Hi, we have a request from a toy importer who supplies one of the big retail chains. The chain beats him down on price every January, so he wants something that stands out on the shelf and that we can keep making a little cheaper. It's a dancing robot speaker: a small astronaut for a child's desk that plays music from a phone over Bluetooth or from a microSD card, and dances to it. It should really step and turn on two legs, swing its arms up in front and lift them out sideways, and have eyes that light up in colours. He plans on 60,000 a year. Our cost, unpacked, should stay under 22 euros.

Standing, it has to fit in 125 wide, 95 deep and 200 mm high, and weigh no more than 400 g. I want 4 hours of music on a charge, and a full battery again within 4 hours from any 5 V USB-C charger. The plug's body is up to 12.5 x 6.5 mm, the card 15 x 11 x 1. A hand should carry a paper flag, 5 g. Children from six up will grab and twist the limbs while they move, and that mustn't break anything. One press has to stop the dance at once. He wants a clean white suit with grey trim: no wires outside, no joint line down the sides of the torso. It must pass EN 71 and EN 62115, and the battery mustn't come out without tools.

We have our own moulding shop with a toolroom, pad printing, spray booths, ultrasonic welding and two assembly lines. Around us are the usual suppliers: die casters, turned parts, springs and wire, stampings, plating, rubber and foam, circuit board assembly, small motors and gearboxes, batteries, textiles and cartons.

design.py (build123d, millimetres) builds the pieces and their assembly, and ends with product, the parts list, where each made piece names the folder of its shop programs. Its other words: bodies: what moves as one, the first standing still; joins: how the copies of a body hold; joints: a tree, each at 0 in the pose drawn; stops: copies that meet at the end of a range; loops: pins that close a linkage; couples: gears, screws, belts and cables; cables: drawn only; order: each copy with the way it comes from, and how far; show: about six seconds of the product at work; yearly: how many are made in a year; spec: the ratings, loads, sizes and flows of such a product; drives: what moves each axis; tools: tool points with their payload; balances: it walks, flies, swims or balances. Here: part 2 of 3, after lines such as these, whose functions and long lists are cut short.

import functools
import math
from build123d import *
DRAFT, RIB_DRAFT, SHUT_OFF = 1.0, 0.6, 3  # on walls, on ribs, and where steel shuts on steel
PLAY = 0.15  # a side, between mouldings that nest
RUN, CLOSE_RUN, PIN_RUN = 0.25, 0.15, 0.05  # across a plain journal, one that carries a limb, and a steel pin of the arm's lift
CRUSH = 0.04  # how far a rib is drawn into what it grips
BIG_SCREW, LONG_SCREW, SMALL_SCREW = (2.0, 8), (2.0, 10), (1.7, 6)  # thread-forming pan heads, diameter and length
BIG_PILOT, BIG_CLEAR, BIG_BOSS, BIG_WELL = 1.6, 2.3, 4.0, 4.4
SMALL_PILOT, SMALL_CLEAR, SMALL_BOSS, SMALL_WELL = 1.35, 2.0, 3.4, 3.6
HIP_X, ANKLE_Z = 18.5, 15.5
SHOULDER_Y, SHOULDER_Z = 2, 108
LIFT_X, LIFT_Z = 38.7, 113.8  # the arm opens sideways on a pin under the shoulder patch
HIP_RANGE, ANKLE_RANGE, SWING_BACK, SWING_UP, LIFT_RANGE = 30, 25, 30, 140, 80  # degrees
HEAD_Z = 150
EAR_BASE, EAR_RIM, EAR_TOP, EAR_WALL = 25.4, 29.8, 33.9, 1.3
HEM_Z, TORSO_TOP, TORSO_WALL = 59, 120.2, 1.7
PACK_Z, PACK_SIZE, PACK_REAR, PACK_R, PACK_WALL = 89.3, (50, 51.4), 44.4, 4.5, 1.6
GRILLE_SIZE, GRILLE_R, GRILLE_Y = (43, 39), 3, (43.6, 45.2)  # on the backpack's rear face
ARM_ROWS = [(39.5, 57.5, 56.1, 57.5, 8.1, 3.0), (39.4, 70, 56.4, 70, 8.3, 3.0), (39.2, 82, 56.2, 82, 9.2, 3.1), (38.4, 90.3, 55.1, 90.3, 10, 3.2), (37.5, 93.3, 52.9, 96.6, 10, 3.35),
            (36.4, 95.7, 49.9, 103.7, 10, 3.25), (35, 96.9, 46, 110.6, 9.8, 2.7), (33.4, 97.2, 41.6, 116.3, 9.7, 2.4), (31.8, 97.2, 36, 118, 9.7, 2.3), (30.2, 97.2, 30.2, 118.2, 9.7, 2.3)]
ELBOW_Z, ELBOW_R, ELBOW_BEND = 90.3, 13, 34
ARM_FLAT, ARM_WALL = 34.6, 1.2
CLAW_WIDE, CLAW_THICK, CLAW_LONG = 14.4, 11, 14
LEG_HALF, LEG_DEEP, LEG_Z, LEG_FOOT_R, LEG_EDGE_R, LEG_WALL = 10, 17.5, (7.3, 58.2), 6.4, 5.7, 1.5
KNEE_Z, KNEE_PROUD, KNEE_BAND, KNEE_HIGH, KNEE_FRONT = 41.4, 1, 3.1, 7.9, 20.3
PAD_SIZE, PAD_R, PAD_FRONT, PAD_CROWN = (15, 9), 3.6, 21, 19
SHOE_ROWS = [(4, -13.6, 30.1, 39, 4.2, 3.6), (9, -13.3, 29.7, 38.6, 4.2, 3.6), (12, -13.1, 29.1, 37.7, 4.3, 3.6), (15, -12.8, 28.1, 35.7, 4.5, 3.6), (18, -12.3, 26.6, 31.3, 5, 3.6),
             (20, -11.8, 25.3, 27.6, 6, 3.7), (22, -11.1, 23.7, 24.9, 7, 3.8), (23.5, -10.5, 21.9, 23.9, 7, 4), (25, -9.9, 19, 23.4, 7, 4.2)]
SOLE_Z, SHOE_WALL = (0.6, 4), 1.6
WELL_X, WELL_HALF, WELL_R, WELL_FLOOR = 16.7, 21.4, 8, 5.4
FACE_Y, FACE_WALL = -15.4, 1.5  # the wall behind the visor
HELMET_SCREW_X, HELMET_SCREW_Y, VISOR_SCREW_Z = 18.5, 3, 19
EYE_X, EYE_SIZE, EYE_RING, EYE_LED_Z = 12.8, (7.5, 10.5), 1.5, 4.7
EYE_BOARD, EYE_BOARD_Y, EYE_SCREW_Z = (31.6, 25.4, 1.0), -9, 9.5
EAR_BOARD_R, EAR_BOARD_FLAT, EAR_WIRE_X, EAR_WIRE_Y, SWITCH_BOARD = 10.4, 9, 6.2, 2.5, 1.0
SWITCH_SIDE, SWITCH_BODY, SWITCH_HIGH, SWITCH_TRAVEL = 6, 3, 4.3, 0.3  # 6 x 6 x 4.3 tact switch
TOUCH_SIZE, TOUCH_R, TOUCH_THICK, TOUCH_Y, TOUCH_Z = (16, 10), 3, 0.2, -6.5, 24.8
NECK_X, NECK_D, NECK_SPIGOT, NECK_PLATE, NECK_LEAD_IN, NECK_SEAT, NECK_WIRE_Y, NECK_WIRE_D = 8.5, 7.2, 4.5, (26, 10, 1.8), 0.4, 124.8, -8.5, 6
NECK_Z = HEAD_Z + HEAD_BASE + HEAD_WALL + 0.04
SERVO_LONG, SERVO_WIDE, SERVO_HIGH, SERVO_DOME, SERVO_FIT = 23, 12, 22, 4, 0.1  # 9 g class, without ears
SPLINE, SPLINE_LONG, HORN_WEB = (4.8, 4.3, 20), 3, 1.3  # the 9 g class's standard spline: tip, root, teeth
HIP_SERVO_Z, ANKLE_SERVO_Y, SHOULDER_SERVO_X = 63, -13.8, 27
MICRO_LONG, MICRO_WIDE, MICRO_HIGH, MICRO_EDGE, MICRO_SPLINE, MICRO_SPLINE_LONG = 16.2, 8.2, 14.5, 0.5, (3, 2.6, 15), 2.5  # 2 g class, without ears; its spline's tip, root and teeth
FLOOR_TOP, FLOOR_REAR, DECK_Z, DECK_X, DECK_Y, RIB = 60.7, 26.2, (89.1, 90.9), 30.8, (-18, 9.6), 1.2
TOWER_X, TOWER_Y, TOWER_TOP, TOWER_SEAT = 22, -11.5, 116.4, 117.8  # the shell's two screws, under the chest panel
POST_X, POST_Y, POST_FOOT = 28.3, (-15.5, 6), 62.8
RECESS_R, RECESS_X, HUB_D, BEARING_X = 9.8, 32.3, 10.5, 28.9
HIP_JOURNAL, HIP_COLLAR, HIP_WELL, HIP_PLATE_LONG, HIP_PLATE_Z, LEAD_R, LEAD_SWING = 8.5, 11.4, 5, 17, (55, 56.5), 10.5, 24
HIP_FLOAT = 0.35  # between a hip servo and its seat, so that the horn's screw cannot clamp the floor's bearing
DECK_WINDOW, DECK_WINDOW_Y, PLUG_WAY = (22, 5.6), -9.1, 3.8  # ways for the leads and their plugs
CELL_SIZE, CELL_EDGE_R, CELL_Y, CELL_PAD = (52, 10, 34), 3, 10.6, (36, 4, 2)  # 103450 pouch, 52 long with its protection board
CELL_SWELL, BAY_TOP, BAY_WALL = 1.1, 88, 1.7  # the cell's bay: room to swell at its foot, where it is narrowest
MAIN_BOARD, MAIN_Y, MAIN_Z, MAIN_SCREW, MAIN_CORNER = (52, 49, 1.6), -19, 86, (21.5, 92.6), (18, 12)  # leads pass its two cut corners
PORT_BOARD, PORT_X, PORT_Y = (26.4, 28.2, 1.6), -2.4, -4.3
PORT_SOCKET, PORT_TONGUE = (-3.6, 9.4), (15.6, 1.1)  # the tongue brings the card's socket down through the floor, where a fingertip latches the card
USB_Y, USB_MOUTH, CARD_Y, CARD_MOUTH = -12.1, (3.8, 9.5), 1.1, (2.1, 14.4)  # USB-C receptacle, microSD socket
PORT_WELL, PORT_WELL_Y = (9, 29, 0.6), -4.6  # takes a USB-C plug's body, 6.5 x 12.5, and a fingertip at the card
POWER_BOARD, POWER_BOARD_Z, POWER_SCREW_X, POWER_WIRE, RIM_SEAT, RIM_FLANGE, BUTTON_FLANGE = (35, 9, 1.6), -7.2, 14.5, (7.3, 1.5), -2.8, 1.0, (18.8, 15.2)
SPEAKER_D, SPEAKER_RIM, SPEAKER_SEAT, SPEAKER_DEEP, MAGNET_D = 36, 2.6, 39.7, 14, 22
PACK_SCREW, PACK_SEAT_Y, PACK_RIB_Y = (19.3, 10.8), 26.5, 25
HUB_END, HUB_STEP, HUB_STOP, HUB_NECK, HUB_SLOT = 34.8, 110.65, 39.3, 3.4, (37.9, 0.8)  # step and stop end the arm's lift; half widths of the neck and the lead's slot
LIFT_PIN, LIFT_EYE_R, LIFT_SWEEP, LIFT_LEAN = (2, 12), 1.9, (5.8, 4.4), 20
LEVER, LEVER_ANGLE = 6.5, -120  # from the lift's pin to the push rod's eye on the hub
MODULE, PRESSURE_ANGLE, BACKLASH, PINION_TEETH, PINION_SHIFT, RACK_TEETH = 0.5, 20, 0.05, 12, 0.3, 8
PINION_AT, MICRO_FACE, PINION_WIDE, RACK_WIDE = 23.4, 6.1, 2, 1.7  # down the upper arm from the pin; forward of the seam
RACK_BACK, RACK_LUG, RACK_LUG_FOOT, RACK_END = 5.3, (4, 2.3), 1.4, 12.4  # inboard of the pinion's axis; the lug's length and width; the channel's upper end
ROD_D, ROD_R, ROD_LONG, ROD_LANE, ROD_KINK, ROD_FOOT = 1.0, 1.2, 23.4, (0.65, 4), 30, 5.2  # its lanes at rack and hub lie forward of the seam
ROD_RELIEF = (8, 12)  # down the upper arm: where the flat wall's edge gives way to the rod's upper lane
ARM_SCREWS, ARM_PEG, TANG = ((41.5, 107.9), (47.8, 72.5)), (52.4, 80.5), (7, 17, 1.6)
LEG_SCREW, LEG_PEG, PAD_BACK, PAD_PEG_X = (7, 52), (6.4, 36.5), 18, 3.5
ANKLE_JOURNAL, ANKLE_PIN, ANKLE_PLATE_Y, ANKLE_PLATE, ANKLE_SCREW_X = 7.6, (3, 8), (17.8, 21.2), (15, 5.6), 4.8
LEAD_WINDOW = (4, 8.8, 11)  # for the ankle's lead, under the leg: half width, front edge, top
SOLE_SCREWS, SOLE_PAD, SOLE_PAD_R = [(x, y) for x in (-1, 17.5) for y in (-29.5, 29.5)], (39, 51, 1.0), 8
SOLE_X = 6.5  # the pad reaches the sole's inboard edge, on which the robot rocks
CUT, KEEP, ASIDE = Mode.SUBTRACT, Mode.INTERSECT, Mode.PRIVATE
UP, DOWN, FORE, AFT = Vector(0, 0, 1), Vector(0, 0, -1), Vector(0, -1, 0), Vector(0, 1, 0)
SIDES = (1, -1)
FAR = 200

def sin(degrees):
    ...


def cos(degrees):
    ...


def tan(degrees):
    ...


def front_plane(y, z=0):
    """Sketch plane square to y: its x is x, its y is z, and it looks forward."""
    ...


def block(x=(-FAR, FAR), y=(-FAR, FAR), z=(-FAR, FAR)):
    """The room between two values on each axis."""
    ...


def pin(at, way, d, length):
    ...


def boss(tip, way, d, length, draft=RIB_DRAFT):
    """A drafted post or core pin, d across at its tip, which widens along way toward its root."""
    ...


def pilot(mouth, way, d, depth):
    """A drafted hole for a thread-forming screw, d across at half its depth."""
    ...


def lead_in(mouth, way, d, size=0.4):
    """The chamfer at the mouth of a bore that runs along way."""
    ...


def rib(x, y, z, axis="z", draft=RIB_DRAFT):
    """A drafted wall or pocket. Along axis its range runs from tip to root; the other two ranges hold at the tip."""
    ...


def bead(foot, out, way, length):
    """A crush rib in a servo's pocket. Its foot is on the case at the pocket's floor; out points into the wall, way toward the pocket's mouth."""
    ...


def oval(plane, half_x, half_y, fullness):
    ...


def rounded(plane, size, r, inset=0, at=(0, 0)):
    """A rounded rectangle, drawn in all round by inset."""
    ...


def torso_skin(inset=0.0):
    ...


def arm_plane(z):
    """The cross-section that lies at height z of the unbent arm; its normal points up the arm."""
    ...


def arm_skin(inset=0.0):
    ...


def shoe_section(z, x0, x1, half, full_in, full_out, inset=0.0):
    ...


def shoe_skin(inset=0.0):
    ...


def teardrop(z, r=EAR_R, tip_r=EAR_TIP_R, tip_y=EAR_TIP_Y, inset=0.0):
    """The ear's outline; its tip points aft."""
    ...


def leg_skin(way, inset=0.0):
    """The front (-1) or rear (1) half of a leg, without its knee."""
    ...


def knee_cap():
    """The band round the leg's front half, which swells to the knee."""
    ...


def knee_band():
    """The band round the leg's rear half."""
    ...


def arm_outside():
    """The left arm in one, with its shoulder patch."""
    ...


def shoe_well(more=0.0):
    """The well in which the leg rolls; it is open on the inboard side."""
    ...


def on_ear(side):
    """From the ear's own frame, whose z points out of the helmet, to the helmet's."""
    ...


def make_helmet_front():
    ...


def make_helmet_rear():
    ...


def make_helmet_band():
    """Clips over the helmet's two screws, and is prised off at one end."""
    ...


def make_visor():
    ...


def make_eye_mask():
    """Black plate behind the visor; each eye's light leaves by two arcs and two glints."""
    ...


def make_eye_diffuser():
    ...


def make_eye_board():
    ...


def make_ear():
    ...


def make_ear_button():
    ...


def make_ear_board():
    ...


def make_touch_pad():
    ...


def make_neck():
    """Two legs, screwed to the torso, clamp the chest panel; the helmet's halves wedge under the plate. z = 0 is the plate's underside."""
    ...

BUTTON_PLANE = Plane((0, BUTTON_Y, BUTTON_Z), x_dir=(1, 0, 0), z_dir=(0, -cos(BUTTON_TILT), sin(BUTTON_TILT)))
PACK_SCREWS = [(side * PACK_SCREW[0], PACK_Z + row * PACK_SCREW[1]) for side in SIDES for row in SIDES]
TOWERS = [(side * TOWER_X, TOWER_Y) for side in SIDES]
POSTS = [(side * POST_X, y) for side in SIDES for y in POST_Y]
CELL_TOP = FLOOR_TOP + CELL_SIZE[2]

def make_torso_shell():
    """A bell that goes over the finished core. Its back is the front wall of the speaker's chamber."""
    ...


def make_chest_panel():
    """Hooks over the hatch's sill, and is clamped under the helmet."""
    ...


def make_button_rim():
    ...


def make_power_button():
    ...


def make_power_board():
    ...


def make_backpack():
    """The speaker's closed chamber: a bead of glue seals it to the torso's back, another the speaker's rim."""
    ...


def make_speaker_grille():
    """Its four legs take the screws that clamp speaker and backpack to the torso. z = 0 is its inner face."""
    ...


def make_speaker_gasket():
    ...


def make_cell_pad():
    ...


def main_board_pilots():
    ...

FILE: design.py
def make_chassis():
    """A deck with the shoulder servos' pockets and two towers above, and the hip servos' pockets and four posts below."""
    low, high = DECK_Z
    half, short = SERVO_WIDE / 2 + SERVO_FIT + 0.1, SERVO_WIDE / 2
    with BuildPart() as chassis:
        with BuildSketch(Plane.XY.offset(low)):
            with Locations((0, sum(DECK_Y) / 2)):
                RectangleRounded(2 * DECK_X, DECK_Y[1] - DECK_Y[0], 2.5)
            with Locations((0, DECK_WINDOW_Y)):
                RectangleRounded(*DECK_WINDOW, 1.5, mode=CUT)
        extrude(amount=high - low)
        add([boss((x, y, TOWER_TOP), DOWN, BIG_BOSS, TOWER_TOP - high) for x, y in TOWERS])
        add([boss((x, y, POST_FOOT), UP, BIG_BOSS, low - POST_FOOT) for x, y in POSTS])
        end = SHOULDER_SERVO_X - SERVO_DOME + SERVO_FIT + 0.1
        add([rib((-21, 21), (SHOULDER_Y + half, SHOULDER_Y + half + 1.1), (102, high)), rib((-0.7, 0.7), (SHOULDER_Y - 1, SHOULDER_Y + half + 0.5), (102, high))])
        for side in SIDES:
            add([rib((side * 9, side * 21), (SHOULDER_Y - half, SHOULDER_Y - half - 1.1), (98, high)), rib((side * end, side * (end + 1.1)), (SHOULDER_Y - 4, SHOULDER_Y + 4), (96, high))])
            add([bead((side * x, SHOULDER_Y + way * short, high), (0, way, 0), UP, 6) for x in (11, 19) for way in SIDES])
            for way, front in ((-side, short - SERVO_LONG), (side, -12.5)):
                x = side * HIP_X + way * half
                add([rib((x, x + way * 1.1), (front, half + 1.1), (78, low)), rib((x + way * 0.5, side * HIP_X + way * 2), (half, half + 1.1), (78, low))])  # the gap passes the servo's lead
                add([bead((side * HIP_X + way * short, y, low), (way, 0, 0), DOWN, 10) for y in (-11, 3)])
            add(rib((side * MAIN_SCREW[0] - 1.8, side * MAIN_SCREW[0] + 1.8), (MAIN_Y + 0.04, TOWER_Y), (MAIN_SCREW[1] + 1.8, high)))
        add([rib((x, x + way * 1.1), (-5, 8), (low - 1.5, low)) for x, way in ((PORT_X - PLAY, -1), (PORT_X + PORT_BOARD[2] + PLAY, 1))])  # groove for the port board
        add(main_board_pilots(), mode=CUT)
        for spots, tip, way in ((TOWERS, TOWER_TOP, DOWN), (POSTS, POST_FOOT, UP)):
            for x, y in spots:
                add([pilot((x, y, tip), way, BIG_PILOT, 9), boss(Vector(x, y, tip) + way * 9, way, 2, 20)], mode=CUT)
    return chassis.part


def port_well(more=0.0):
    return Solid.extrude(rounded(Plane.XY.offset(HEM_Z), PORT_WELL[:2], 2.5, -more, (PORT_X + PORT_BOARD[2] + 1.2, PORT_WELL_Y)), UP * PORT_WELL[2])


def hip_journal(x=0.0, play=0.0):
    """Journal and bore have the same draft, so that the gap is even."""
    return boss((x, 0, HIP_SERVO_Z), DOWN, HIP_JOURNAL + play, HIP_SERVO_Z - HIP_PLATE_Z[0])


def make_torso_floor():
    seat, collar = HIP_SERVO_Z - HIP_FLOAT, HIP_PLATE_Z[1] + 0.05
    port, face = (PORT_X - PLAY, PORT_X + PORT_BOARD[2] + PLAY), PORT_X + PORT_BOARD[2]
    bay = (Plane.XY.offset(FLOOR_TOP), (CELL_SIZE[0] + 0.6, CELL_SIZE[1] + CELL_SWELL), 0.3)
    bay_at = (0, CELL_Y - 0.05 + bay[1][1] / 2)
    with BuildPart() as floor:
        add(torso_skin(TORSO_WALL + PLAY))
        add(block(y=(-FAR, FLOOR_REAR), z=(HEM_Z, FLOOR_TOP)), mode=KEEP)  # the flat at the rear keeps the gate mark off the shell
        add([boss((x, y, POST_FOOT + 0.8), DOWN, BIG_WELL + 2.4, 3.5) for x, y in POSTS])
        extrude(rounded(*bay, -BAY_WALL, bay_at), BAY_TOP - FLOOR_TOP, taper=RIB_DRAFT)
        loft([rounded(bay[0].offset(up), *bay[1:], -up * tan(RIB_DRAFT), bay_at) for up in (0, BAY_TOP - FLOOR_TOP)], mode=CUT)
        for side in SIDES:
            add([boss((side * HIP_X, 0, seat), DOWN, SERVO_WIDE + 0.5, 3), boss((side * HIP_X, 0, collar), UP, HIP_COLLAR, HEM_Z - collar)])  # the hip's bearing; its collar rests on the horn's plate
            add(rib((side * HIP_X - 4.5, side * HIP_X + 4.5), (-14.8, -13.6), (seat + SERVO_DOME, FLOOR_TOP)))  # the servo's rest
            add([rib((side * 21.5, side * 25), (y, y + way * 1.0), (64, FLOOR_TOP)) for y, way in ((MAIN_Y + PLAY, 1), (MAIN_Y - MAIN_BOARD[2] - PLAY, -1))])  # groove for the main board
            edge = PORT_Y + side * PORT_BOARD[0] / 2
            add(rib((port[0] - 1.1, port[1] + 1.1), (edge - side * 0.6, edge + side * 1.2), (65, FLOOR_TOP)))
        add(rib(port, (PORT_Y - PORT_BOARD[0] / 2 - PLAY, PORT_Y + PORT_BOARD[0] / 2 + PLAY), (FLOOR_TOP, BAY_TOP + 1)), mode=CUT)
        add([hip_journal(side * HIP_X, CLOSE_RUN) for side in SIDES], mode=CUT)
        with BuildSketch(Plane.XY.offset(HEM_Z)):
            for side in SIDES:
                SlotArc(Edge.make_circle(LEAD_R, Plane((side * HIP_X, 0, 0)), 270 - LEAD_SWING, 270 + LEAD_SWING), PLUG_WAY)  # the ankle's lead swings in this
            with Locations((face + 1.65, USB_Y)):
                RectangleRounded(*USB_MOUTH, 0.6)
            with Locations((sum(port) / 2, CARD_Y)):
                Rectangle(port[1] - port[0], PORT_TONGUE[0] + 2 * PLAY)
            with Locations((face + CARD_MOUTH[0] / 2, CARD_Y)):
                Rectangle(*CARD_MOUTH)
            with Locations((PORT_X + 9, USB_Y)):  # shows the charging lamp
                Circle(0.8)
        extrude(amount=FLOOR_TOP - HEM_Z, mode=CUT)
        add(port_well(), mode=CUT)
        add([lead_in((side * HIP_X, 0, collar), UP, HIP_JOURNAL + CLOSE_RUN, 0.45) for side in SIDES], mode=CUT)
        for x, y in POSTS:
            add([pin((x, y, HEM_Z), UP, BIG_WELL, POST_FOOT - 1.6 - HEM_Z), pin((x, y, HEM_Z), UP, BIG_CLEAR, 6), pin((x, y, POST_FOOT), UP, BIG_BOSS + 0.2, 2)], mode=CUT)
    return floor.part


def make_main_board():
    with BuildPart() as board:
        with BuildSketch() as outline:
            Rectangle(*MAIN_BOARD[:2])
            with Locations([(side * (MAIN_CORNER[0] + 10), MAIN_CORNER[1] + 10) for side in SIDES]):
                Rectangle(20, 20, mode=CUT)
            fillet(outline.vertices(), 2)
            with Locations([(side * MAIN_SCREW[0], MAIN_SCREW[1] - MAIN_Z) for side in SIDES]):
                Circle(1.1, mode=CUT)
        extrude(amount=MAIN_BOARD[2])
    return board.part


def make_port_board():
    with BuildPart() as board:
        with BuildSketch() as outline:
            Rectangle(*PORT_BOARD[:2])
            with Locations((CARD_Y - PORT_Y, -PORT_BOARD[1] / 2)):
                Rectangle(PORT_TONGUE[0], 2 * PORT_TONGUE[1])
            fillet(outline.vertices(), 0.5)
        extrude(amount=PORT_BOARD[2])
    return board.part


# ---------------------------------------------------------------- Arms

def spline(plane, length, more=0.0, sizes=SPLINE):
    """A servo's output spline, or with more its socket."""
    *across, teeth = sizes
    points = [plane.from_local_coords(((across[k % 2] / 2 + more) * cos(180 * k / teeth), (across[k % 2] / 2 + more) * sin(180 * k / teeth))) for k in range(2 * teeth)]
    return Solid.extrude(Face(Wire.make_polygon(points)), plane.z_dir * length)


def horn_socket(plane, well_d, well_long):
    """The socket on a servo's spline, the hole for the centre screw and the well for its head. A horn goes on with its servo centred; the controller stores what is left over."""
    web, socket = plane.offset(SPLINE_LONG + HORN_WEB), spline(plane, SPLINE_LONG, 0.03) + lead_in(plane.offset(0.2).origin, plane.z_dir, SPLINE[1] - 0.1, 0.6)
    return [socket, pin(plane.origin, plane.z_dir, SMALL_CLEAR, SPLINE_LONG + HORN_WEB), boss(web.origin, plane.z_dir, well_d, well_long)]


# The lift: a pinion on the servo moves a rack along the upper arm, and a rod from the rack pushes on the hub. The pinion turns 160 degrees for the arm's 80.
LIFT_PLANE = Plane((LIFT_X, SHOULDER_Y, LIFT_Z), x_dir=(sin(LIFT_LEAN), 0, -cos(LIFT_LEAN)), z_dir=FORE)  # x down the upper arm, y outboard, z forward
PITCH_R, RACK_PITCH = MODULE * PINION_TEETH / 2, math.pi * MODULE
RACK_LINE, RACK_LONG, GEAR_FACE = PITCH_R + PINION_SHIFT * MODULE, RACK_TEETH * RACK_PITCH, MICRO_FACE + 0.1
ROD_LINE = MICRO_WIDE / 2 + SERVO_FIT + RACK_LUG[1] / 2
ROD_TOP = LIFT_PLANE.origin + Vector(cos(LEVER_ANGLE), 0, sin(LEVER_ANGLE)) * LEVER
HUB_PLANE = Plane((SHOULDER_SERVO_X, 0, 0), x_dir=DOWN, z_dir=(1, 0, 0))


def rack_at(lift):
    """How far down the arm the rack's middle stands."""
    angle = LEVER_ANGLE + 90 - LIFT_LEAN - lift
    return LEVER * cos(angle) + math.sqrt(ROD_LONG ** 2 - (LEVER * sin(angle) + ROD_LINE) ** 2)


def hub_ways():
    """From the servo's side: socket and the groove for the arm's lead. From the arm's side: the screw's well and the slot in which the lead climbs."""
    socket, hole, well = horn_socket(HUB_PLANE, SMALL_WELL - 0.1, 20)
    (floor, half), turn = HUB_SLOT, HUB_SLOT[0] - 1.7
    groove = block((0, turn), (-1.1, 1.1), (-HUB_D / 2 - 1, -3.4))
    slot = rib((floor, 50), (-half, half), (0, 3.8), "x") + rib((turn, 50), (-1.1, 1.1), (-8, 0), "x")
    return [socket, hole, groove], [well, slot]


def make_shoulder_hub():
    """Runs in the torso's wall; its solid neck carries the arm's hinge pin and the push rod's eye. y = z = 0 is the shoulder's axis."""
    hinge, eye_at = ((p.X, p.Z - SHOULDER_Z) for p in (LIFT_PLANE.origin, ROD_TOP))
    step = HUB_STEP - SHOULDER_Z
    with BuildPart() as hub:
        add(pin((SHOULDER_SERVO_X + 0.2, 0, 0), (1, 0, 0), HUB_D, HUB_END - SHOULDER_SERVO_X - 0.2))
        chamfer(hub.edges().group_by(Axis.X)[0], 0.4)
        add(block(x=(RECESS_X - 0.1, FAR), z=(step, FAR)), mode=CUT)
        with BuildSketch(front_plane(0)) as neck:
            Polygon((HUB_END - 1, -3.9), (HUB_STOP - 2, -3.9), (HUB_STOP, -1.2), (HUB_STOP, 0.8), (hinge[0] + 1.8, hinge[1] - 0.5), (hinge[0] - 1.8, hinge[1] + 0.5),
                    (hinge[0] - 2.6, step), (HUB_END - 1, step), align=None)
            fillet([v for v in neck.vertices() if math.dist((v.X, v.Y), (hinge[0] - 2.6, step)) < 0.01], 0.4)
            with Locations(hinge):
                Circle(LIFT_EYE_R)
        extrude(amount=HUB_NECK, both=True)
        for tools in hub_ways():
            add(tools, mode=CUT)
        for (x, z), d, way in ((hinge, LIFT_PIN[0], FORE), (eye_at, ROD_D, AFT), (eye_at, ROD_D, FORE)):
            mouth = Vector(x, 0, z) - way * HUB_NECK
            add([pin(mouth, way, d + PIN_RUN, 2 * HUB_NECK), lead_in(mouth, way, d + PIN_RUN)], mode=CUT)
    return hub.part


def make_pinion():
    """Involute teeth, shifted against undercut; one points along -y."""
    base, tip, root = PITCH_R * cos(PRESSURE_ANGLE), RACK_LINE + MODULE, RACK_LINE - 1.25 * MODULE

    def flank(r, middle, way):
        involute = [math.degrees(math.tan(a) - a) for a in (math.acos(base / max(r, base)), math.radians(PRESSURE_ANGLE))]
        angle = middle + way * (math.degrees((RACK_PITCH / 4 + PINION_SHIFT * MODULE * tan(PRESSURE_ANGLE)) / PITCH_R) + involute[1] - involute[0])
        return r * cos(angle), r * sin(angle)

    radii, pitch = [base + (tip - base) * k / 4 for k in range(5)], 360 / PINION_TEETH
    with BuildPart() as pinion:
        with BuildSketch():
            with BuildLine():
                for middle in (k * pitch - 90 for k in range(PINION_TEETH)):
                    for way in SIDES:
                        Line(flank(root, middle, way), flank(base, middle, way))
                        Spline([flank(r, middle, way) for r in radii])
                    RadiusArc(flank(tip, middle, -1), flank(tip, middle, 1), -tip)
                    RadiusArc(flank(root, middle, 1), flank(root, middle + pitch, -1), -root)
            make_face()
        extrude(amount=PINION_WIDE)
        add([spline(Plane.XY, PINION_WIDE, 0, MICRO_SPLINE), lead_in((0, 0, 0), UP, MICRO_SPLINE[1] - 0.1)], mode=CUT)
    return pinion.part


def make_rack():
    """The same end for end, so that it serves both arms. Its teeth lie over the servo's top, its lug beside the case. y = 0 is the pinion's axis, z = 0 the arm's seam."""
    tip, root = RACK_LINE - MODULE, RACK_LINE + 1.25 * MODULE
    half = RACK_PITCH / 4 - BACKLASH / 2
    with BuildPart() as rack:
        with BuildSketch(Plane.XY.offset(GEAR_FACE)):
            with Locations((0, -(root + RACK_BACK) / 2)):
                Rectangle(RACK_LONG, RACK_BACK - root)
            with Locations([((k + 0.5) * RACK_PITCH - RACK_LONG / 2, -root) for k in range(RACK_TEETH)]):
                Trapezoid(2 * (half + (root - RACK_LINE) * tan(PRESSURE_ANGLE)), root - tip, 90 - PRESSURE_ANGLE, align=(Align.CENTER, Align.MIN))
        extrude(amount=RACK_WIDE)
        extrude(rounded(Plane.XY.offset(GEAR_FACE), RACK_LUG, 0.8, 0, (0, -ROD_LINE)), GEAR_FACE - RACK_LUG_FOOT, dir=DOWN, taper=RIB_DRAFT)
        mouth = (0, -ROD_LINE, RACK_LUG_FOOT)
        add([pin(mouth, UP, ROD_D + PIN_RUN, ROD_FOOT + 0.1 - RACK_LUG_FOOT), lead_in(mouth, UP, ROD_D + PIN_RUN, 0.35)], mode=CUT)
    return rack.part


def rod_path():
    """The push rod's corners in its own plane: x from the rack to the hub, y aft."""
    low, high = ROD_LANE
    kink = ROD_LONG - LEVER
    return [(0, -ROD_FOOT), (0, -low), (kink - (high - low) / tan(ROD_KINK), -low), (kink, -high), (ROD_LONG, -high), (ROD_LONG, HUB_NECK)]


def make_push_rod():
    with BuildPart() as rod:
        with BuildLine() as path:
            FilletPolyline(*rod_path(), radius=ROD_R)
        with BuildSketch(Plane(rod_path()[0], z_dir=AFT)):
            Circle(ROD_D / 2)
        sweep(path=path.line)
    return rod.part


@functools.cache
def arm_side(way, shift=0.0):
    """All that lies before (-1) or behind (1) the arm's seam, which follows the bend of the elbow."""
    arc = ELBOW_R * math.radians(ELBOW_BEND)
    top, start, middle, end, low = (arm_plane(z).origin + arm_plane(z).y_dir * shift for z in (150, ELBOW_Z, ELBOW_Z - arc / 2, ELBOW_Z - arc, 20))
    edges = [Edge.make_line(top, start), Edge.make_three_point_arc(start, middle, end), Edge.make_line(end, low)]
    corners = [low, Vector(0, way * 90, low.Z), Vector(0, way * 90, top.Z), top]
    return Solid.extrude(Face(Wire(edges + [Edge.make_line(a, b) for a, b in zip(corners, corners[1:])])), (90, 0, 0))


def on_seam(x, z, aft=0.0):
    """The point of the arm's seam at x and z, or a point aft of it."""
    elbow = ELBOW_Z - ELBOW_R * tan(ELBOW_BEND / 2)
    return Vector(x, SHOULDER_Y - max(elbow - z, 0) * tan(ELBOW_BEND) + aft, z)


MICRO_ENDS = (PINION_AT + MICRO_WIDE / 2 - MICRO_LONG, PINION_AT + MICRO_WIDE / 2)
ARM_HEADS = [on_seam(*ARM_SCREWS[0], 5.2), on_seam(*ARM_SCREWS[1], 3.6)]


def arm_flat(way):
    """What cuts the arm's flat side, which faces the torso, and eases its top edge, which tips into the shoulder's recess."""
    sweep = Solid.make_cone(*LIFT_SWEEP, 16, Plane(on_seam(LIFT_X, LIFT_Z, -way), z_dir=(0, way, 0)))
    corner = block((30, LIFT_X - 2.5), (SHOULDER_Y, SHOULDER_Y + 14 * way), (LIFT_Z + 2, 125)) - sweep
    flat, edge = (rib((0, x), (SHOULDER_Y, SHOULDER_Y + 15 * way), (z, 130), "y", SHUT_OFF) for x, z in ((ARM_FLAT, 90), (ARM_FLAT + 0.55, LIFT_Z + 0.5)))
    return flat + edge + corner


def arm_half(way, inside):
    """An arm shell with its boss for the lift's pin; inside: the ribs and bosses that stand in it."""
    cheek = on_seam(LIFT_X, LIFT_Z, way * (HUB_NECK + 0.1))
    with BuildPart(mode=ASIDE) as room:
        add(arm_skin(ARM_WALL))
        add(rib((0, ARM_FLAT + ARM_WALL), (SHOULDER_Y - way, SHOULDER_Y + 15 * way), (90, SHOULDER_Z - HUB_D / 2 - 0.7), "y", SHUT_OFF), mode=CUT)
        add([boss(cheek, (0, way, 0), 2 * LIFT_EYE_R + 0.2, 8), *inside], mode=CUT)
    with BuildPart(mode=ASIDE) as half:
        add(arm_outside())
        add([arm_side(-way), arm_flat(way)], mode=CUT)
        add(room.part, mode=CUT)
        add(boss(cheek, (0, -way, 0), 2 * LIFT_EYE_R + 0.4, 4), mode=CUT)
        add([pin(cheek, (0, way, 0), LIFT_PIN[0], LIFT_PIN[1] / 2 - HUB_NECK - 0.1 + 0.3 * (way < 0)), lead_in(cheek, (0, way, 0), LIFT_PIN[0], 0.3)], mode=CUT)
    return half.part


@functools.cache
def make_left_arm_front():
    upper, lower = (on_seam(*at) for at in ARM_SCREWS)
    floor, back = GEAR_FACE + RACK_WIDE + 0.1, RACK_BACK + PIN_RUN
    inside = [boss(upper, FORE, BIG_BOSS + 0.1, 12), boss(lower + AFT * 2, FORE, BIG_BOSS, 16).cut(arm_side(1, -TANG[2] / 2)), boss(on_seam(*ARM_PEG), FORE, 3.6, 12).cut(arm_side(1)),
              LIFT_PLANE * boss((15, 0.5, MICRO_FACE), UP, 2.4, 6),  # holds the servo in its cradle
              LIFT_PLANE * rib((RACK_END - 1.2, rack_at(0) + 2), (-12, -PITCH_R), (GEAR_FACE + 0.15, 14))]  # takes the rack's channel
    with BuildPart() as front:
        add(arm_half(-1, inside))
        add(boss(upper + AFT * 4.1, FORE, BIG_BOSS, 4.1))
        add([pilot(upper + AFT * 4.1, FORE, BIG_PILOT, 10), pilot(lower + AFT, FORE, BIG_PILOT, 8.2), pin(on_seam(*ARM_PEG, 2), FORE, 1.75, 5.5)], mode=CUT)
        add([LIFT_PLANE * rib((rack_at(LIFT_RANGE + 5) - RACK_LUG[0] / 2, rack_at(0) + RACK_LUG[0] / 2), (-ROD_LINE - RACK_LUG[1] / 2 - 0.1, -ROD_LINE), (GEAR_FACE + 0.1, 3)),  # passes its lug
             LIFT_PLANE * rib(ROD_RELIEF, (-LEVER - ROD_D / 2, -ROD_LINE), (ROD_LANE[1] + 1, -1)),  # passes the push rod
             LIFT_PLANE * rib((RACK_END, rack_at(0) + RACK_LONG / 2 + 0.5), (-back, -2.2), (floor, MICRO_FACE)),
             LIFT_PLANE * boss((PINION_AT, 0, GEAR_FACE + PINION_WIDE + 0.2), DOWN, 2 * (RACK_LINE + MODULE) + 0.5, 3)], mode=CUT)
    return front.part


def arm_wells():
    return [boss(at, AFT, BIG_WELL - 0.2, 12) for at in ARM_HEADS]


@functools.cache
def make_left_arm_rear():
    upper, lower = (on_seam(*at) for at in ARM_SCREWS)
    (head, foot), half, base = MICRO_ENDS, MICRO_WIDE / 2 - CRUSH, MICRO_FACE - MICRO_HIGH
    cradle = [rib((at - 0.5, at + 0.5), (-12, 12), (0, -14)) for at in (15, 22.5)]  # their tips keep the push rod in the rack
    cradle += [rib((head - 3, head + 2), (-0.5, 0.5), (-HUB_NECK - 0.4, -14)), rib((foot - 2, foot + 4), (-3, -2), (-2, -14))]
    inside = [boss(upper + AFT * (HUB_NECK + 0.3), AFT, BIG_WELL + 2, 10), boss(lower + FORE * 3, AFT, BIG_WELL + 1.9, 18).cut(arm_side(-1, TANG[2] / 2)),
              boss(on_seam(*ARM_PEG, -2), AFT, 2.6, 14).cut(arm_side(-1)), *(LIFT_PLANE * solid for solid in cradle)]
    pocket = [rounded(LIFT_PLANE.offset(base + up), (MICRO_LONG, 2 * half), 1.5, max(MICRO_EDGE - up, -up * tan(RIB_DRAFT)), ((head + foot) / 2, 0)) for up in (0, MICRO_EDGE, MICRO_HIGH)]
    with BuildPart() as rear:
        add(arm_half(1, inside))
        loft(pocket, ruled=True, mode=CUT)
        add(boss(on_seam(*ARM_PEG, -2.6), AFT, 1.5, 4.4))
        add([*arm_wells(), *(pin(at, FORE, BIG_CLEAR, 5) for at in ARM_HEADS), pin(upper + AFT * 4.1, FORE, BIG_BOSS + 0.2, 1), pin(lower + AFT * 2.4, FORE, BIG_BOSS, 4)], mode=CUT)
    return rear.part


def make_right_arm_front():
    with BuildPart() as front:
        mirror(make_left_arm_front(), Plane.YZ)
    return front.part


def make_right_arm_rear():
    with BuildPart() as rear:
        mirror(make_left_arm_rear(), Plane.YZ)
    return rear.part


WRIST = arm_plane(ARM_ROWS[0][1])
WRIST_X = (ARM_ROWS[0][0] + ARM_ROWS[0][2]) / 2


def hand_pockets():
    """Core out palm and finger from the wrist, on both sides of the tang."""
    return [rib(x, (deep, 40), (way * 1.9, way * 4.1), "y") for way in SIDES for x, deep in (((-5.4, 5.4), -3), ((4.1, 5.4), -9))]


def make_hand():
    """A claw, a plug for the sleeve, and a tang that the arm's lower screw passes. y runs up the forearm; +x is outboard."""
    half, grip = CLAW_WIDE / 2, (-3.3, 2.8, -4.3, -10.3)
    eye_y = (on_seam(*ARM_SCREWS[1]) - WRIST.origin).dot(WRIST.z_dir)
    sleeve = ((ARM_ROWS[0][2] - ARM_ROWS[0][0]) / 2 - ARM_WALL - PLAY, ARM_ROWS[0][4] - ARM_WALL - PLAY)
    with BuildPart(mode=ASIDE) as plug:
        extrude(oval(front_plane(2), *sleeve, ARM_ROWS[0][5]), 3, dir=FORE)
        add(rib((-10, 10), (-0.2, 1), (7, 0)), mode=KEEP)
    with BuildPart() as hand:
        with BuildSketch() as claw:
            Polygon((half, 0), (-half, 0), (-half, -8.4), (grip[0], -8.4), (grip[0], grip[2]), (grip[1], grip[2]), (grip[1], grip[3]), (-2.9, grip[3]), (-2.9, -CLAW_LONG), (half, -CLAW_LONG), align=None)
            for spots, r in (([(half, -CLAW_LONG)], 3.6), ([(grip[0], grip[2]), (grip[1], grip[2]), (grip[1], grip[3])], 2.2), ([(-half, -8.4), (grip[0], -8.4), (-2.9, grip[3]), (-2.9, -CLAW_LONG)], 1.2)):
                fillet([v for v in claw.vertices() if min(math.dist((v.X, v.Y), spot) for spot in spots) < 0.01], r)
        extrude(amount=CLAW_THICK / 2, dir=UP)
        draft(hand.faces().filter_by(lambda face: abs(face.normal_at().Z) < 0.1), Plane.XY, RIB_DRAFT)
        fillet([e for e in hand.edges().group_by(Axis.Z)[-1] if e.center().Y < -0.5], 0.8)
        add(plug.part)
        mirror(about=Plane.XY)
        add(hand_pockets(), mode=CUT)
        with BuildSketch():
            with Locations((0, TANG[1] / 2)):
                RectangleRounded(*TANG[:2], 0.9)
            with Locations((0, eye_y)):
                SlotOverall(BIG_CLEAR / cos(ELBOW_BEND) + TANG[2] * tan(ELBOW_BEND), BIG_CLEAR, rotation=90, mode=CUT)
        extrude(amount=TANG[2] / 2, both=True)
    return hand.part


# ---------------------------------------------------------------- Legs and feet

ANKLE_PLANE = Plane((0, ANKLE_SERVO_Y, ANKLE_Z), x_dir=UP, z_dir=FORE)
HIP_PLANE = Plane((0, 0, HIP_SERVO_Z), x_dir=FORE, z_dir=DOWN)


def collar_opening():
    return pin((0, 0, HIP_PLATE_Z[1] - 0.2), UP, HIP_COLLAR + 0.4, 3)


def leg_half(way, outside, inside):
    """A leg shell with the shelf for the hip horn and the frame that grips the ankle servo. The servo's lead climbs behind it, and leaves the leg in front."""
    case = (ANKLE_SERVO_Y + SERVO_DOME - SERVO_FIT, ANKLE_SERVO_Y + SERVO_DOME + SERVO_HIGH + SERVO_FIT)
    half, top = SERVO_WIDE / 2 - CRUSH, ANKLE_Z - SERVO_WIDE / 2 + SERVO_LONG + SERVO_FIT
    with BuildPart(mode=ASIDE) as frames:
        add([rib((-12, 12), (0, 18 * way), (z, z + 1), "y") for z in (27.5, top + 0.15, HIP_PLATE_Z[0] - 1.15)])
        add(rib((-half, half), (case[way > 0], -way), (0, top - 1), "y"), mode=CUT)
        add(rib((-1.2, 1.2), (19, -1), (20, top + 5), "y") if way > 0 else rib((-1.6, 1.6), (-LEAD_R - 2, 1), (top + 5, 60), "y"), mode=CUT)
    with BuildPart(mode=ASIDE) as room:
        add(leg_skin(way, LEG_WALL))
        add([*frames.solids(), *inside], mode=CUT)
    with BuildPart(mode=ASIDE) as leg:
        add([leg_skin(way), outside])
        add([room.part, collar_opening()], mode=CUT)
    return leg.part


def pad_outline(y, inset=0.0):
    return rounded(front_plane(y, KNEE_Z), PAD_SIZE, PAD_R, inset)


def lead_notch():
    """The way for the ankle's lead through the leg's top."""
    return Solid.extrude(teardrop(HIP_PLATE_Z[1] - 0.2, 1.6 + LEAD_R * sin(SHUT_OFF), 1.6, LEAD_R), UP * 3).rotate(Axis.Z, 180)


def make_leg_front():
    x, z = LEG_SCREW
    inside = [boss((side * x, 0, z), FORE, SMALL_BOSS + 0.15, 18) for side in SIDES] + [boss((side * LEG_PEG[0], 0, LEG_PEG[1]), FORE, 4.2, 18) for side in SIDES]
    with BuildPart() as front:
        add(leg_half(-1, knee_cap() & block(y=(-FAR, 0)), inside))
        add([pilot((side * x, 0, z), FORE, SMALL_PILOT, 6) for side in SIDES], mode=CUT)
        add([boss((side * LEG_PEG[0], -13, LEG_PEG[1]), AFT, 1.7, 13) for side in SIDES], mode=CUT)
        extrude(pad_outline(-PAD_BACK, -0.1), 5, dir=FORE, mode=CUT)
        add([pin((side * PAD_PEG_X, -14, KNEE_Z), FORE, 2.1, 5) for side in SIDES], mode=CUT)
        add([pin((0, -13, ANKLE_Z), FORE, ANKLE_JOURNAL + RUN, 6), lead_in((0, -LEG_DEEP, ANKLE_Z), AFT, ANKLE_JOURNAL + RUN, 0.3), lead_notch()], mode=CUT)
    return front.part


def leg_wells():
    return [boss((side * LEG_SCREW[0], HORN_WEB, LEG_SCREW[1]), AFT, SMALL_WELL - 0.1, 18) for side in SIDES]


def ankle_pin_seat():
    """A blind slip fit; the wall of the shoe's well keeps the pin in."""
    return pin((0, ANKLE_PLATE_Y[1] - ANKLE_PIN[1], ANKLE_Z), AFT, ANKLE_PIN[0] + 0.1, 9) + lead_in((0, LEG_DEEP, ANKLE_Z), FORE, ANKLE_PIN[0] + 0.1, 0.3)


def lead_window():
    """The way for the ankle's lead round the servo's end; the shoe hides it."""
    half, front, top = LEAD_WINDOW
    return rib((-half, half), (front, 20), (0, top), "y", SHUT_OFF)


def make_leg_rear():
    x, z = LEG_SCREW
    inside = [boss((side * x, 0, z), AFT, SMALL_WELL + 1.9, 18) for side in SIDES] + [boss((side * LEG_PEG[0], 0, LEG_PEG[1]), AFT, 3, 18) for side in SIDES]
    inside += [rib((side * (LEG_PEG[0] + 0.5), side * 10), (0, 18), (LEG_PEG[1] - 0.5, LEG_PEG[1] + 0.5), "y") for side in SIDES]
    inside.append(boss((0, ANKLE_SERVO_Y + SERVO_DOME + SERVO_HIGH + SERVO_FIT, ANKLE_Z), AFT, 6.4, 5))
    with BuildPart() as rear:
        add(leg_half(1, knee_band(), inside))
        add([boss((side * LEG_PEG[0], -2.5, LEG_PEG[1]), AFT, 1.75, 2.5) for side in SIDES])
        add([*leg_wells(), ankle_pin_seat(), *(pin((side * x, 0, z), AFT, SMALL_CLEAR, 2) for side in SIDES)], mode=CUT)
        add(lead_window(), mode=CUT)
    return rear.part


def make_knee_pad():
    """z = 0 is its back."""
    high = PAD_FRONT - PAD_BACK
    with BuildPart() as pad:
        extrude(rounded(Plane.XY, PAD_SIZE, PAD_R), high + 1, taper=DRAFT)
        with Locations((0, 0, high - PAD_CROWN)):
            Sphere(PAD_CROWN, rotation=(90, 0, 0), mode=KEEP)
        add([boss((side * PAD_PEG_X, 0, -2.4), UP, 1.95, 2.4) for side in SIDES])
    return pad.part


def make_hip_horn():
    """A journal for the torso's floor, and a plate that bears the floor's collar. The plate has the leg's draft, so that the halves wedge on it."""
    half, (low, high) = LEG_HALF - LEG_WALL + CRUSH / 2, HIP_PLATE_Z
    with BuildPart() as horn:
        add(hip_journal() & block(z=(low, HIP_SERVO_Z - 0.2)))
        chamfer(horn.edges().group_by(Axis.Z)[-1], 0.4)
        with BuildSketch(Plane.XY.offset(low)) as plate:
            Trapezoid(2 * half, HIP_PLATE_LONG / 2, 90 - DRAFT, align=(Align.CENTER, Align.MIN))
            fillet(plate.vertices().group_by(Axis.Y)[-1], 2)
            mirror(about=Plane.XZ)
        extrude(amount=high - low)
        add(horn_socket(HIP_PLANE, HIP_WELL, 5), mode=CUT)
    return horn.part

def ankle_pilots(way):
    return [pin((side * ANKLE_SCREW_X, way * sum(ANKLE_PLATE_Y) / 2, -10), UP, SMALL_PILOT, 10 + WELL_FLOOR + 5.4) for side in SIDES]


def ankle_plate(way):
    """The upright that stands in the shoe's well, with a tongue that sets it."""
    (wide, r), (near, far) = ANKLE_PLATE, ANKLE_PLATE_Y
    with BuildPart(mode=ASIDE) as plate:
        with BuildSketch(front_plane(way * near)):
            with Locations((0, ANKLE_Z)):
                Circle(r)
            Polygon((-wide / 2, WELL_FLOOR), (wide / 2, WELL_FLOOR), (wide / 2, WELL_FLOOR + 5), (r - 0.35, ANKLE_Z + 1.9), (0.35 - r, ANKLE_Z + 1.9), (-wide / 2, WELL_FLOOR + 5), align=None)
        extrude(amount=far - near, dir=(0, way, 0))
        add(block((-1.5, 1.5), (way * (far - 2.2), way * far), (WELL_FLOOR - 1.2, WELL_FLOOR)))
        add(ankle_pilots(way), mode=CUT)
    return plate.part


def make_ankle_horn():
    with BuildPart() as horn:
        add(pin((0, ANKLE_SERVO_Y - 0.2, ANKLE_Z), FORE, ANKLE_JOURNAL, ANKLE_PLATE_Y[0] + ANKLE_SERVO_Y))
        chamfer(horn.edges().group_by(Axis.Y)[-1], 0.4)
        add(ankle_plate(-1))
        add(horn_socket(ANKLE_PLANE, 4.6, 5), mode=CUT)
    return horn.part


def make_ankle_bracket():
    with BuildPart() as bracket:
        add(ankle_plate(1))
        add([pin((0, 0, ANKLE_Z), AFT, ANKLE_PIN[0] + RUN, 30), lead_in((0, ANKLE_PLATE_Y[0], ANKLE_Z), AFT, ANKLE_PIN[0] + RUN, 0.3)], mode=CUT)
    return bracket.part


def make_shoe():
    """Toe and heel are alike, so one mould serves both feet. +x is outboard."""
    with BuildPart(mode=ASIDE) as room:
        add(shoe_skin(SHOE_WALL))
        loft(shoe_well(SHOE_WALL), mode=CUT)
        add([block(z=(22.5, FAR)), *(boss((x, y, SOLE_Z[1]), UP, BIG_BOSS, 20) for x, y in SOLE_SCREWS)], mode=CUT)
    with BuildPart() as shoe:
        add(shoe_skin())
        loft(shoe_well(), mode=CUT)
        add(room.part, mode=CUT)
        add([pilot((x, y, SOLE_Z[1]), UP, BIG_PILOT - 0.05, 11) for x, y in SOLE_SCREWS], mode=CUT)
        with BuildSketch(Plane.XY.offset(SOLE_Z[1])):
            with Locations([(side * ANKLE_SCREW_X, way * sum(ANKLE_PLATE_Y) / 2) for side in SIDES for way in SIDES]):
                Circle(SMALL_CLEAR / 2)
            with Locations([(0, way * (ANKLE_PLATE_Y[1] - 1.1)) for way in SIDES]):
                Rectangle(3.2, 2.35)
        extrude(amount=WELL_FLOOR - SOLE_Z[1], mode=CUT)
    return shoe.part


def sole_outline(z, inset=0.0):
    return shoe_section(z, *SHOE_ROWS[0][1:], inset)


def make_sole():
    low, high = SOLE_Z
    with BuildPart(mode=ASIDE) as lip:
        extrude(sole_outline(high, SHOE_WALL + 0.2) - sole_outline(high, 2.7), 1.2, dir=UP)
        add(block(y=(-WELL_HALF - 3, WELL_HALF + 3)), mode=CUT)
    with BuildPart() as sole:
        loft([sole_outline(low, 0.7), sole_outline(low + 0.7, 0.08), sole_outline(high)], ruled=True)
        extrude(sole_outline(high, 2.8), high - low - 1.7, dir=DOWN, mode=CUT)
        add([*lip.solids(), *(boss((x, y, high), DOWN, BIG_WELL + 2.4, 2) for x, y in SOLE_SCREWS)])
        extrude(rounded(Plane.XY.offset(low), SOLE_PAD[:2], SOLE_PAD_R, -0.2, (SOLE_X, 0)), SOLE_PAD[2] - low, mode=CUT)
        for x, y in SOLE_SCREWS:
            add([pin((x, y, low), UP, BIG_WELL, 2), pin((x, y, low), UP, BIG_CLEAR, 5)], mode=CUT)
    return sole.part


def make_sole_pad():
    with BuildPart() as pad:
        extrude(rounded(Plane.XY, SOLE_PAD[:2], SOLE_PAD_R), SOLE_PAD[2])
    return pad.part


# ---------------------------------------------------------------- Bought parts

STANDING, HANGING = (Align.CENTER, Align.CENTER, Align.MIN), (Align.CENTER, Align.CENTER, Align.MAX)


def make_servo_case():
    with BuildPart() as case:
        extrude(rounded(Plane.XY.offset(-SERVO_DOME), (SERVO_LONG, SERVO_WIDE), 1.5, 0, ((SERVO_LONG - SERVO_WIDE) / 2, 0)), -SERVO_HIGH)
        with BuildSketch():
            Circle(SERVO_WIDE / 2 - 0.2)
            with Locations((6.2, 0)):
                Circle(2.8)
        extrude(amount=-SERVO_DOME)
        Cylinder(SPLINE[0] / 2 + 0.05, 6, align=HANGING, mode=CUT)
    return case.part


def make_servo_output():
    with BuildPart() as output:
        Cylinder(SPLINE[0] / 2, 5.95, align=HANGING)
        add(spline(Plane.XY, SPLINE_LONG))
        add(pin((0, 0, SPLINE_LONG), DOWN, SMALL_PILOT, 6), mode=CUT)
    return output.part


def make_lift_servo_case():
    with BuildPart() as case:
        extrude(rounded(Plane.XY, (MICRO_LONG, MICRO_WIDE), 1.5, 0, ((MICRO_LONG - MICRO_WIDE) / 2, 0)), -MICRO_HIGH)
        chamfer(case.edges().group_by(Axis.Z)[0], MICRO_EDGE)
        Cylinder(MICRO_SPLINE[0] / 2 + 0.05, 4, align=HANGING, mode=CUT)
    return case.part


def make_lift_servo_output():
    with BuildPart() as output:
        Cylinder(MICRO_SPLINE[0] / 2, 3.95, align=HANGING)
        add(spline(Plane.XY, MICRO_SPLINE_LONG, 0.01, MICRO_SPLINE))
    return output.part


def make_speaker():
    """z = 0 is the back of its rim."""
    r, back = SPEAKER_D / 2, SPEAKER_RIM - SPEAKER_DEEP
    with BuildPart() as speaker:
        with BuildSketch(Plane.XZ):
            Polygon((0, back), (MAGNET_D / 2, back), (MAGNET_D / 2, -6), (r - 2, -1.5), (r - 2, 0), (r, 0), (r, SPEAKER_RIM), (r - 2.8, SPEAKER_RIM), (r - 3.2, 1.2), (6.5, -2.5), (3.5, -1), (0, -0.6), align=None)
        revolve(axis=Axis.Z)
    return speaker.part


def make_cell():
    with BuildPart() as cell:
        Box(*CELL_SIZE, align=STANDING)
        fillet(cell.edges().filter_by(Axis.X), CELL_EDGE_R)
    return cell.part


def make_switch_body():
    with BuildPart() as body:
        Box(SWITCH_SIDE, SWITCH_SIDE, SWITCH_BODY, align=STANDING)
        add(pin((0, 0, 2 - SWITCH_TRAVEL), UP, 3.6, 3), mode=CUT)
    return body.part


def make_switch_plunger():
    with BuildPart() as plunger:
        add(pin((0, 0, 2), UP, 3.5, SWITCH_HIGH - 2))
    return plunger.part


def make_screw(d, length):
    with BuildPart() as screw:
        with BuildSketch(Plane.XZ):
            Polygon((0, -length), (0.1 * d, -length), (d / 2, 0.8 * d - length), (d / 2, 0), (0.95 * d, 0), (0.95 * d, 0.48 * d), (0.65 * d, 0.83 * d), (0, 0.83 * d), align=None)
        revolve(axis=Axis.Z)
        with Locations((0, 0, 0.83 * d)):
            for turn in (0, 90):
                Box(d, 0.22 * d, 0.45 * d, rotation=(0, 0, turn), align=HANGING, mode=CUT)
    return screw.part


def make_dowel(d, length):
    with BuildPart() as dowel:
        Cylinder(d / 2, length, align=STANDING)
        chamfer(dowel.edges().filter_by(GeomType.CIRCLE), 0.1 * d)
    return dowel.part


# ---------------------------------------------------------------- Where the pieces stand

def aim(at, way):
    """Puts a piece's origin at a point, with its z along way."""
    return Plane(at, z_dir=way).location


HEAD = Pos(0, 0, HEAD_Z)
CHEST = BUTTON_PLANE.location
EARS = [HEAD * on_ear(side) for side in SIDES]
LEGS = [Pos(side * HIP_X, 0, 0) for side in SIDES]
SHOES = [Pos(side * HIP_X, 0, 0) * Rot(0, 0, 90 - 90 * side) for side in SIDES]
HUBS = [Pos(0, SHOULDER_Y, SHOULDER_Z) * Rot(0, 0, 90 - 90 * side) for side in SIDES]
HIPS, ANKLES = ([leg * plane.location for leg in LEGS] for plane in (HIP_PLANE, ANKLE_PLANE))
SHOULDERS = [hub * HUB_PLANE.location for hub in HUBS]
SWITCHES = [ear * Pos(0, 0, EAR_BASE + SWITCH_BOARD) for ear in EARS] + [CHEST * Pos(0, 0, POWER_BOARD_Z)]
HORN_SCREW = Pos(0, 0, SPLINE_LONG + HORN_WEB)
MAIN_PLACE = front_plane(MAIN_Y, MAIN_Z).location
PORT_PLACE = Plane((PORT_X, PORT_Y, FLOOR_TOP + PORT_BOARD[1] / 2), x_dir=AFT, z_dir=(1, 0, 0)).location
EYE_PLACE = front_plane(EYE_BOARD_Y + EYE_BOARD[2], HEAD_Z).location


def sided(side, point):
    return Vector(side * point.X, point.Y, point.Z)


def behind(y):
    return Plane((0, y, PACK_Z), x_dir=(-1, 0, 0), z_dir=AFT).location


def in_arm(side, down, out=0.0, fore=0.0):
    """A point of the upper arm, from the lift's pin."""
    return sided(side, LIFT_PLANE.from_local_coords((down, out, fore)))


def lift_place(side, down, fore=0.0):
    """A place on the upper arm's middle line, with y outboard and z forward."""
    return Plane(in_arm(side, down, 0, fore), x_dir=sided(side, LIFT_PLANE.x_dir) * side, z_dir=FORE).location


def pinion_place(side, fore):
    return lift_place(side, PINION_AT, fore) * Rot(0, 0, side * math.degrees((rack_at(0) - PINION_AT) / PITCH_R))


def rod_place(side):
    foot = in_arm(side, rack_at(0), -ROD_LINE)
    along = sided(side, ROD_TOP) - foot
    return Plane(foot, x_dir=along, z_dir=along.cross(AFT)).location


if __name__ == "__main__":
    big, long, small = make_screw(*BIG_SCREW), make_screw(*LONG_SCREW), make_screw(*SMALL_SCREW)
    case, output, micro_case, micro_output, pinion, rack = make_servo_case(), make_servo_output(), make_lift_servo_case(), make_lift_servo_output(), make_pinion(), make_rack()
    ear, ear_button, ear_board, diffuser = make_ear(), make_ear_button(), make_ear_board(), make_eye_diffuser()
    switch, plunger, hub, rod, hand = make_switch_body(), make_switch_plunger(), make_shoulder_hub(), make_push_rod(), make_hand()
    leg_front, leg_rear, knee_pad, hip_horn = make_leg_front(), make_leg_rear(), make_knee_pad(), make_hip_horn()
    ankle_horn, bracket, shoe, sole, sole_pad = make_ankle_horn(), make_ankle_bracket(), make_shoe(), make_sole(), make_sole_pad()
    lift_pin, ankle_pin = make_dowel(*LIFT_PIN), make_dowel(*ANKLE_PIN)
    assembly = Compound(children=[
        Location() * make_torso_shell(),  # Torso shell-1
        Location() * make_chest_panel(),  # Chest panel-1
        CHEST * make_button_rim(),  # Button rim-1
        CHEST * make_power_button(),  # Power button-1
        CHEST * Pos(0, 0, POWER_BOARD_Z - POWER_BOARD[2]) * make_power_board(),  # Power switch board-1
        *[CHEST * aim((side * POWER_SCREW_X, 0, POWER_BOARD_Z - POWER_BOARD[2]), DOWN) * small for side in SIDES],  # Switch board screw
        *[place * switch for place in SWITCHES],  # Tact switch
        *[place * plunger for place in SWITCHES],  # Tact switch plunger
        Location() * make_backpack(),  # Backpack-1
        behind(SPEAKER_SEAT) * make_speaker(),  # Speaker-1
        behind(SPEAKER_SEAT + SPEAKER_RIM) * make_speaker_gasket(),  # Speaker gasket-1
        behind(GRILLE_Y[0]) * make_speaker_grille(),  # Speaker grille-1
        *[aim((x, PACK_RIB_Y - (z - PACK_SCREWS[1][1] + 2.5) * tan(RIB_DRAFT), z), FORE) * big for x, z in PACK_SCREWS],  # Backpack screw
        Location() * make_chassis(),  # Chassis-1
        *[aim((x, y, TOWER_SEAT), UP) * big for x, y in TOWERS],  # Chassis screw
        Location() * make_torso_floor(),  # Torso floor-1
        *[aim((x, y, POST_FOOT - 1.6), DOWN) * big for x, y in POSTS],  # Floor screw
        MAIN_PLACE * make_main_board(),  # Main board-1
        *[aim((side * MAIN_SCREW[0], MAIN_Y - MAIN_BOARD[2], MAIN_SCREW[1]), FORE) * small for side in SIDES],  # Main board screw
        PORT_PLACE * make_port_board(),  # Port board-1
        Pos(0, CELL_Y + CELL_SIZE[1] / 2, FLOOR_TOP) * make_cell(),  # Battery-1
        Pos(0, CELL_Y + CELL_SIZE[1] / 2, CELL_TOP) * make_cell_pad(),  # Battery pad-1
        HEAD * make_helmet_front(),  # Helmet front-1
        HEAD * make_helmet_rear(),  # Helmet rear-1
        HEAD * make_helmet_band(),  # Helmet band-1
        *[HEAD * aim((side * HELMET_SCREW_X, HELMET_SCREW_Y + 2, 0), AFT) * big for side in SIDES],  # Helmet screw
        HEAD * make_visor(),  # Visor-1
        *[HEAD * aim((0, FACE_Y + FACE_WALL, side * VISOR_SCREW_Z), AFT) * big for side in SIDES],  # Visor screw
        HEAD * make_eye_mask(),  # Eye mask-1
        *[Pos(side * EYE_X, 0, HEAD_Z) * front_plane(FACE_Y).location * diffuser for side in SIDES],  # Eye diffuser
        EYE_PLACE * make_eye_board(),  # Eye board-1
        *[EYE_PLACE * aim((0, side * EYE_SCREW_Z, 0), DOWN) * small for side in SIDES],  # Eye board screw
        *[place * ear for place in EARS],  # Ear
        *[place * ear_button for place in EARS],  # Ear button
        *[place * Pos(0, 0, EAR_BASE) * ear_board for place in EARS],  # Ear switch board
        HEAD * Pos(0, 1, TOUCH_Z - TOUCH_THICK) * Rot(RIB_DRAFT, 0, 0) * Pos(0, TOUCH_Y - 1, 0) * make_touch_pad(),  # Touch pad-1
        Pos(0, 0, NECK_Z) * make_neck(),  # Neck-1
        *[aim((side * NECK_X, 0, NECK_SEAT), UP) * long for side in SIDES],  # Neck screw
        *[place * case for place in SHOULDERS],  # Shoulder servo
        *[place * output for place in SHOULDERS],  # Shoulder servo output
        *[place * hub for place in HUBS],  # Shoulder hub
        *[place * HORN_SCREW * small for place in SHOULDERS],  # Hub screw
        *[aim((side * LIFT_X, SHOULDER_Y - LIFT_PIN[1] / 2, LIFT_Z), AFT) * lift_pin for side in SIDES],  # Lift pin
        *[lift_place(side, PINION_AT, MICRO_FACE) * Rot(0, 0, 90 + 90 * side) * micro_case for side in SIDES],  # Lift servo
        *[pinion_place(side, MICRO_FACE) * micro_output for side in SIDES],  # Lift servo output
        *[pinion_place(side, GEAR_FACE) * pinion for side in SIDES],  # Lift pinion
        *[lift_place(side, rack_at(0)) * rack for side in SIDES],  # Lift rack
        *[rod_place(side) * rod for side in SIDES],  # Push rod
        Location() * make_left_arm_front(),  # Left arm front-1
        Location() * make_left_arm_rear(),  # Left arm rear-1
        Location() * make_right_arm_front(),  # Right arm front-1
        Location() * make_right_arm_rear(),  # Right arm rear-1
        *[aim(sided(side, at), AFT) * long for side in SIDES for at in ARM_HEADS],  # Arm screw
        *[Plane(WRIST.origin + (side * WRIST_X, 0, 0), x_dir=(side, 0, 0), z_dir=WRIST.y_dir * -side).location * hand for side in SIDES],  # Hand
        *[place * case for place in HIPS],  # Hip servo
        *[place * output for place in HIPS],  # Hip servo output
        *[leg * hip_horn for leg in LEGS],  # Hip horn
        *[place * HORN_SCREW * small for place in HIPS],  # Hip horn screw
        *[leg * leg_front for leg in LEGS],  # Leg front
        *[leg * leg_rear for leg in LEGS],  # Leg rear
        *[leg * aim((side * LEG_SCREW[0], HORN_WEB, LEG_SCREW[1]), AFT) * small for leg in LEGS for side in SIDES],  # Leg screw
        *[leg * front_plane(-PAD_BACK, KNEE_Z).location * knee_pad for leg in LEGS],  # Knee pad
        *[place * case for place in ANKLES],  # Ankle servo
        *[place * output for place in ANKLES],  # Ankle servo output
        *[leg * ankle_horn for leg in LEGS],  # Ankle horn
        *[place * HORN_SCREW * small for place in ANKLES],  # Ankle horn screw
        *[leg * aim((0, ANKLE_PLATE_Y[1], ANKLE_Z), FORE) * ankle_pin for leg in LEGS],  # Ankle pin
        *[leg * bracket for leg in LEGS],  # Ankle bracket
        *[place * shoe for place in SHOES],  # Shoe
        *[leg * aim((side * ANKLE_SCREW_X, way * sum(ANKLE_PLATE_Y) / 2, SOLE_Z[1]), DOWN) * small for leg in LEGS for way in SIDES for side in SIDES],  # Shoe screw
        *[place * sole for place in SHOES],  # Sole
        *[place * aim((x, y, SOLE_Z[0] + 2), DOWN) * big for place in SHOES for x, y in SOLE_SCREWS],  # Sole screw
        *[place * Pos(SOLE_X, 0, 0) * sole_pad for place in SHOES],  # Sole pad
    ])


# ---------------------------------------------------------------- The product

WHITE, GREY, BLACK = "#f1f1ee plastic", "#9b9ea4 plastic", "black plastic"
SERVO = "hobby servo 9 g with slip clutch and stall cut-off, without mounting ears, 23 x 12 x 29, 4.8 to 6 V, 0.14 N m stall, spur gears 250:1, potentiometer feedback"
MICRO_SERVO = "sub-micro servo 2 g with slip clutch and stall cut-off, without mounting ears, 16.2 x 8.2 x 17, 4.8 to 6 V, 0.035 N m stall, spur gears, 180 degrees, potentiometer feedback"
SWITCH = "tact switch 6 x 6 x 4.3, 12 V 50 mA, 3.5 N, with return spring"
LIMBS = [(1, "left", 1), (-1, "right", 2)]  # side, name, number of its copies


def made(finish, material="ABS", **more):
    return {"material": material, "finish": finish, **more}


def copies(name, *numbers):
    return [f"{name}-{n}" for n in numbers]


def share(name, n, each):
    """The copies that limb n has of a piece of which each limb has several."""
    return copies(name, *range(each * (n - 1) + 1, each * n + 1))


def put(what, way=None, travel=30):
    step = {"put": [what] if isinstance(what, str) else what}
    return step if way is None else {**step, "from": list(way), "travel": travel}


def group(name, *steps):
    return {"group": name, "steps": list(steps)}
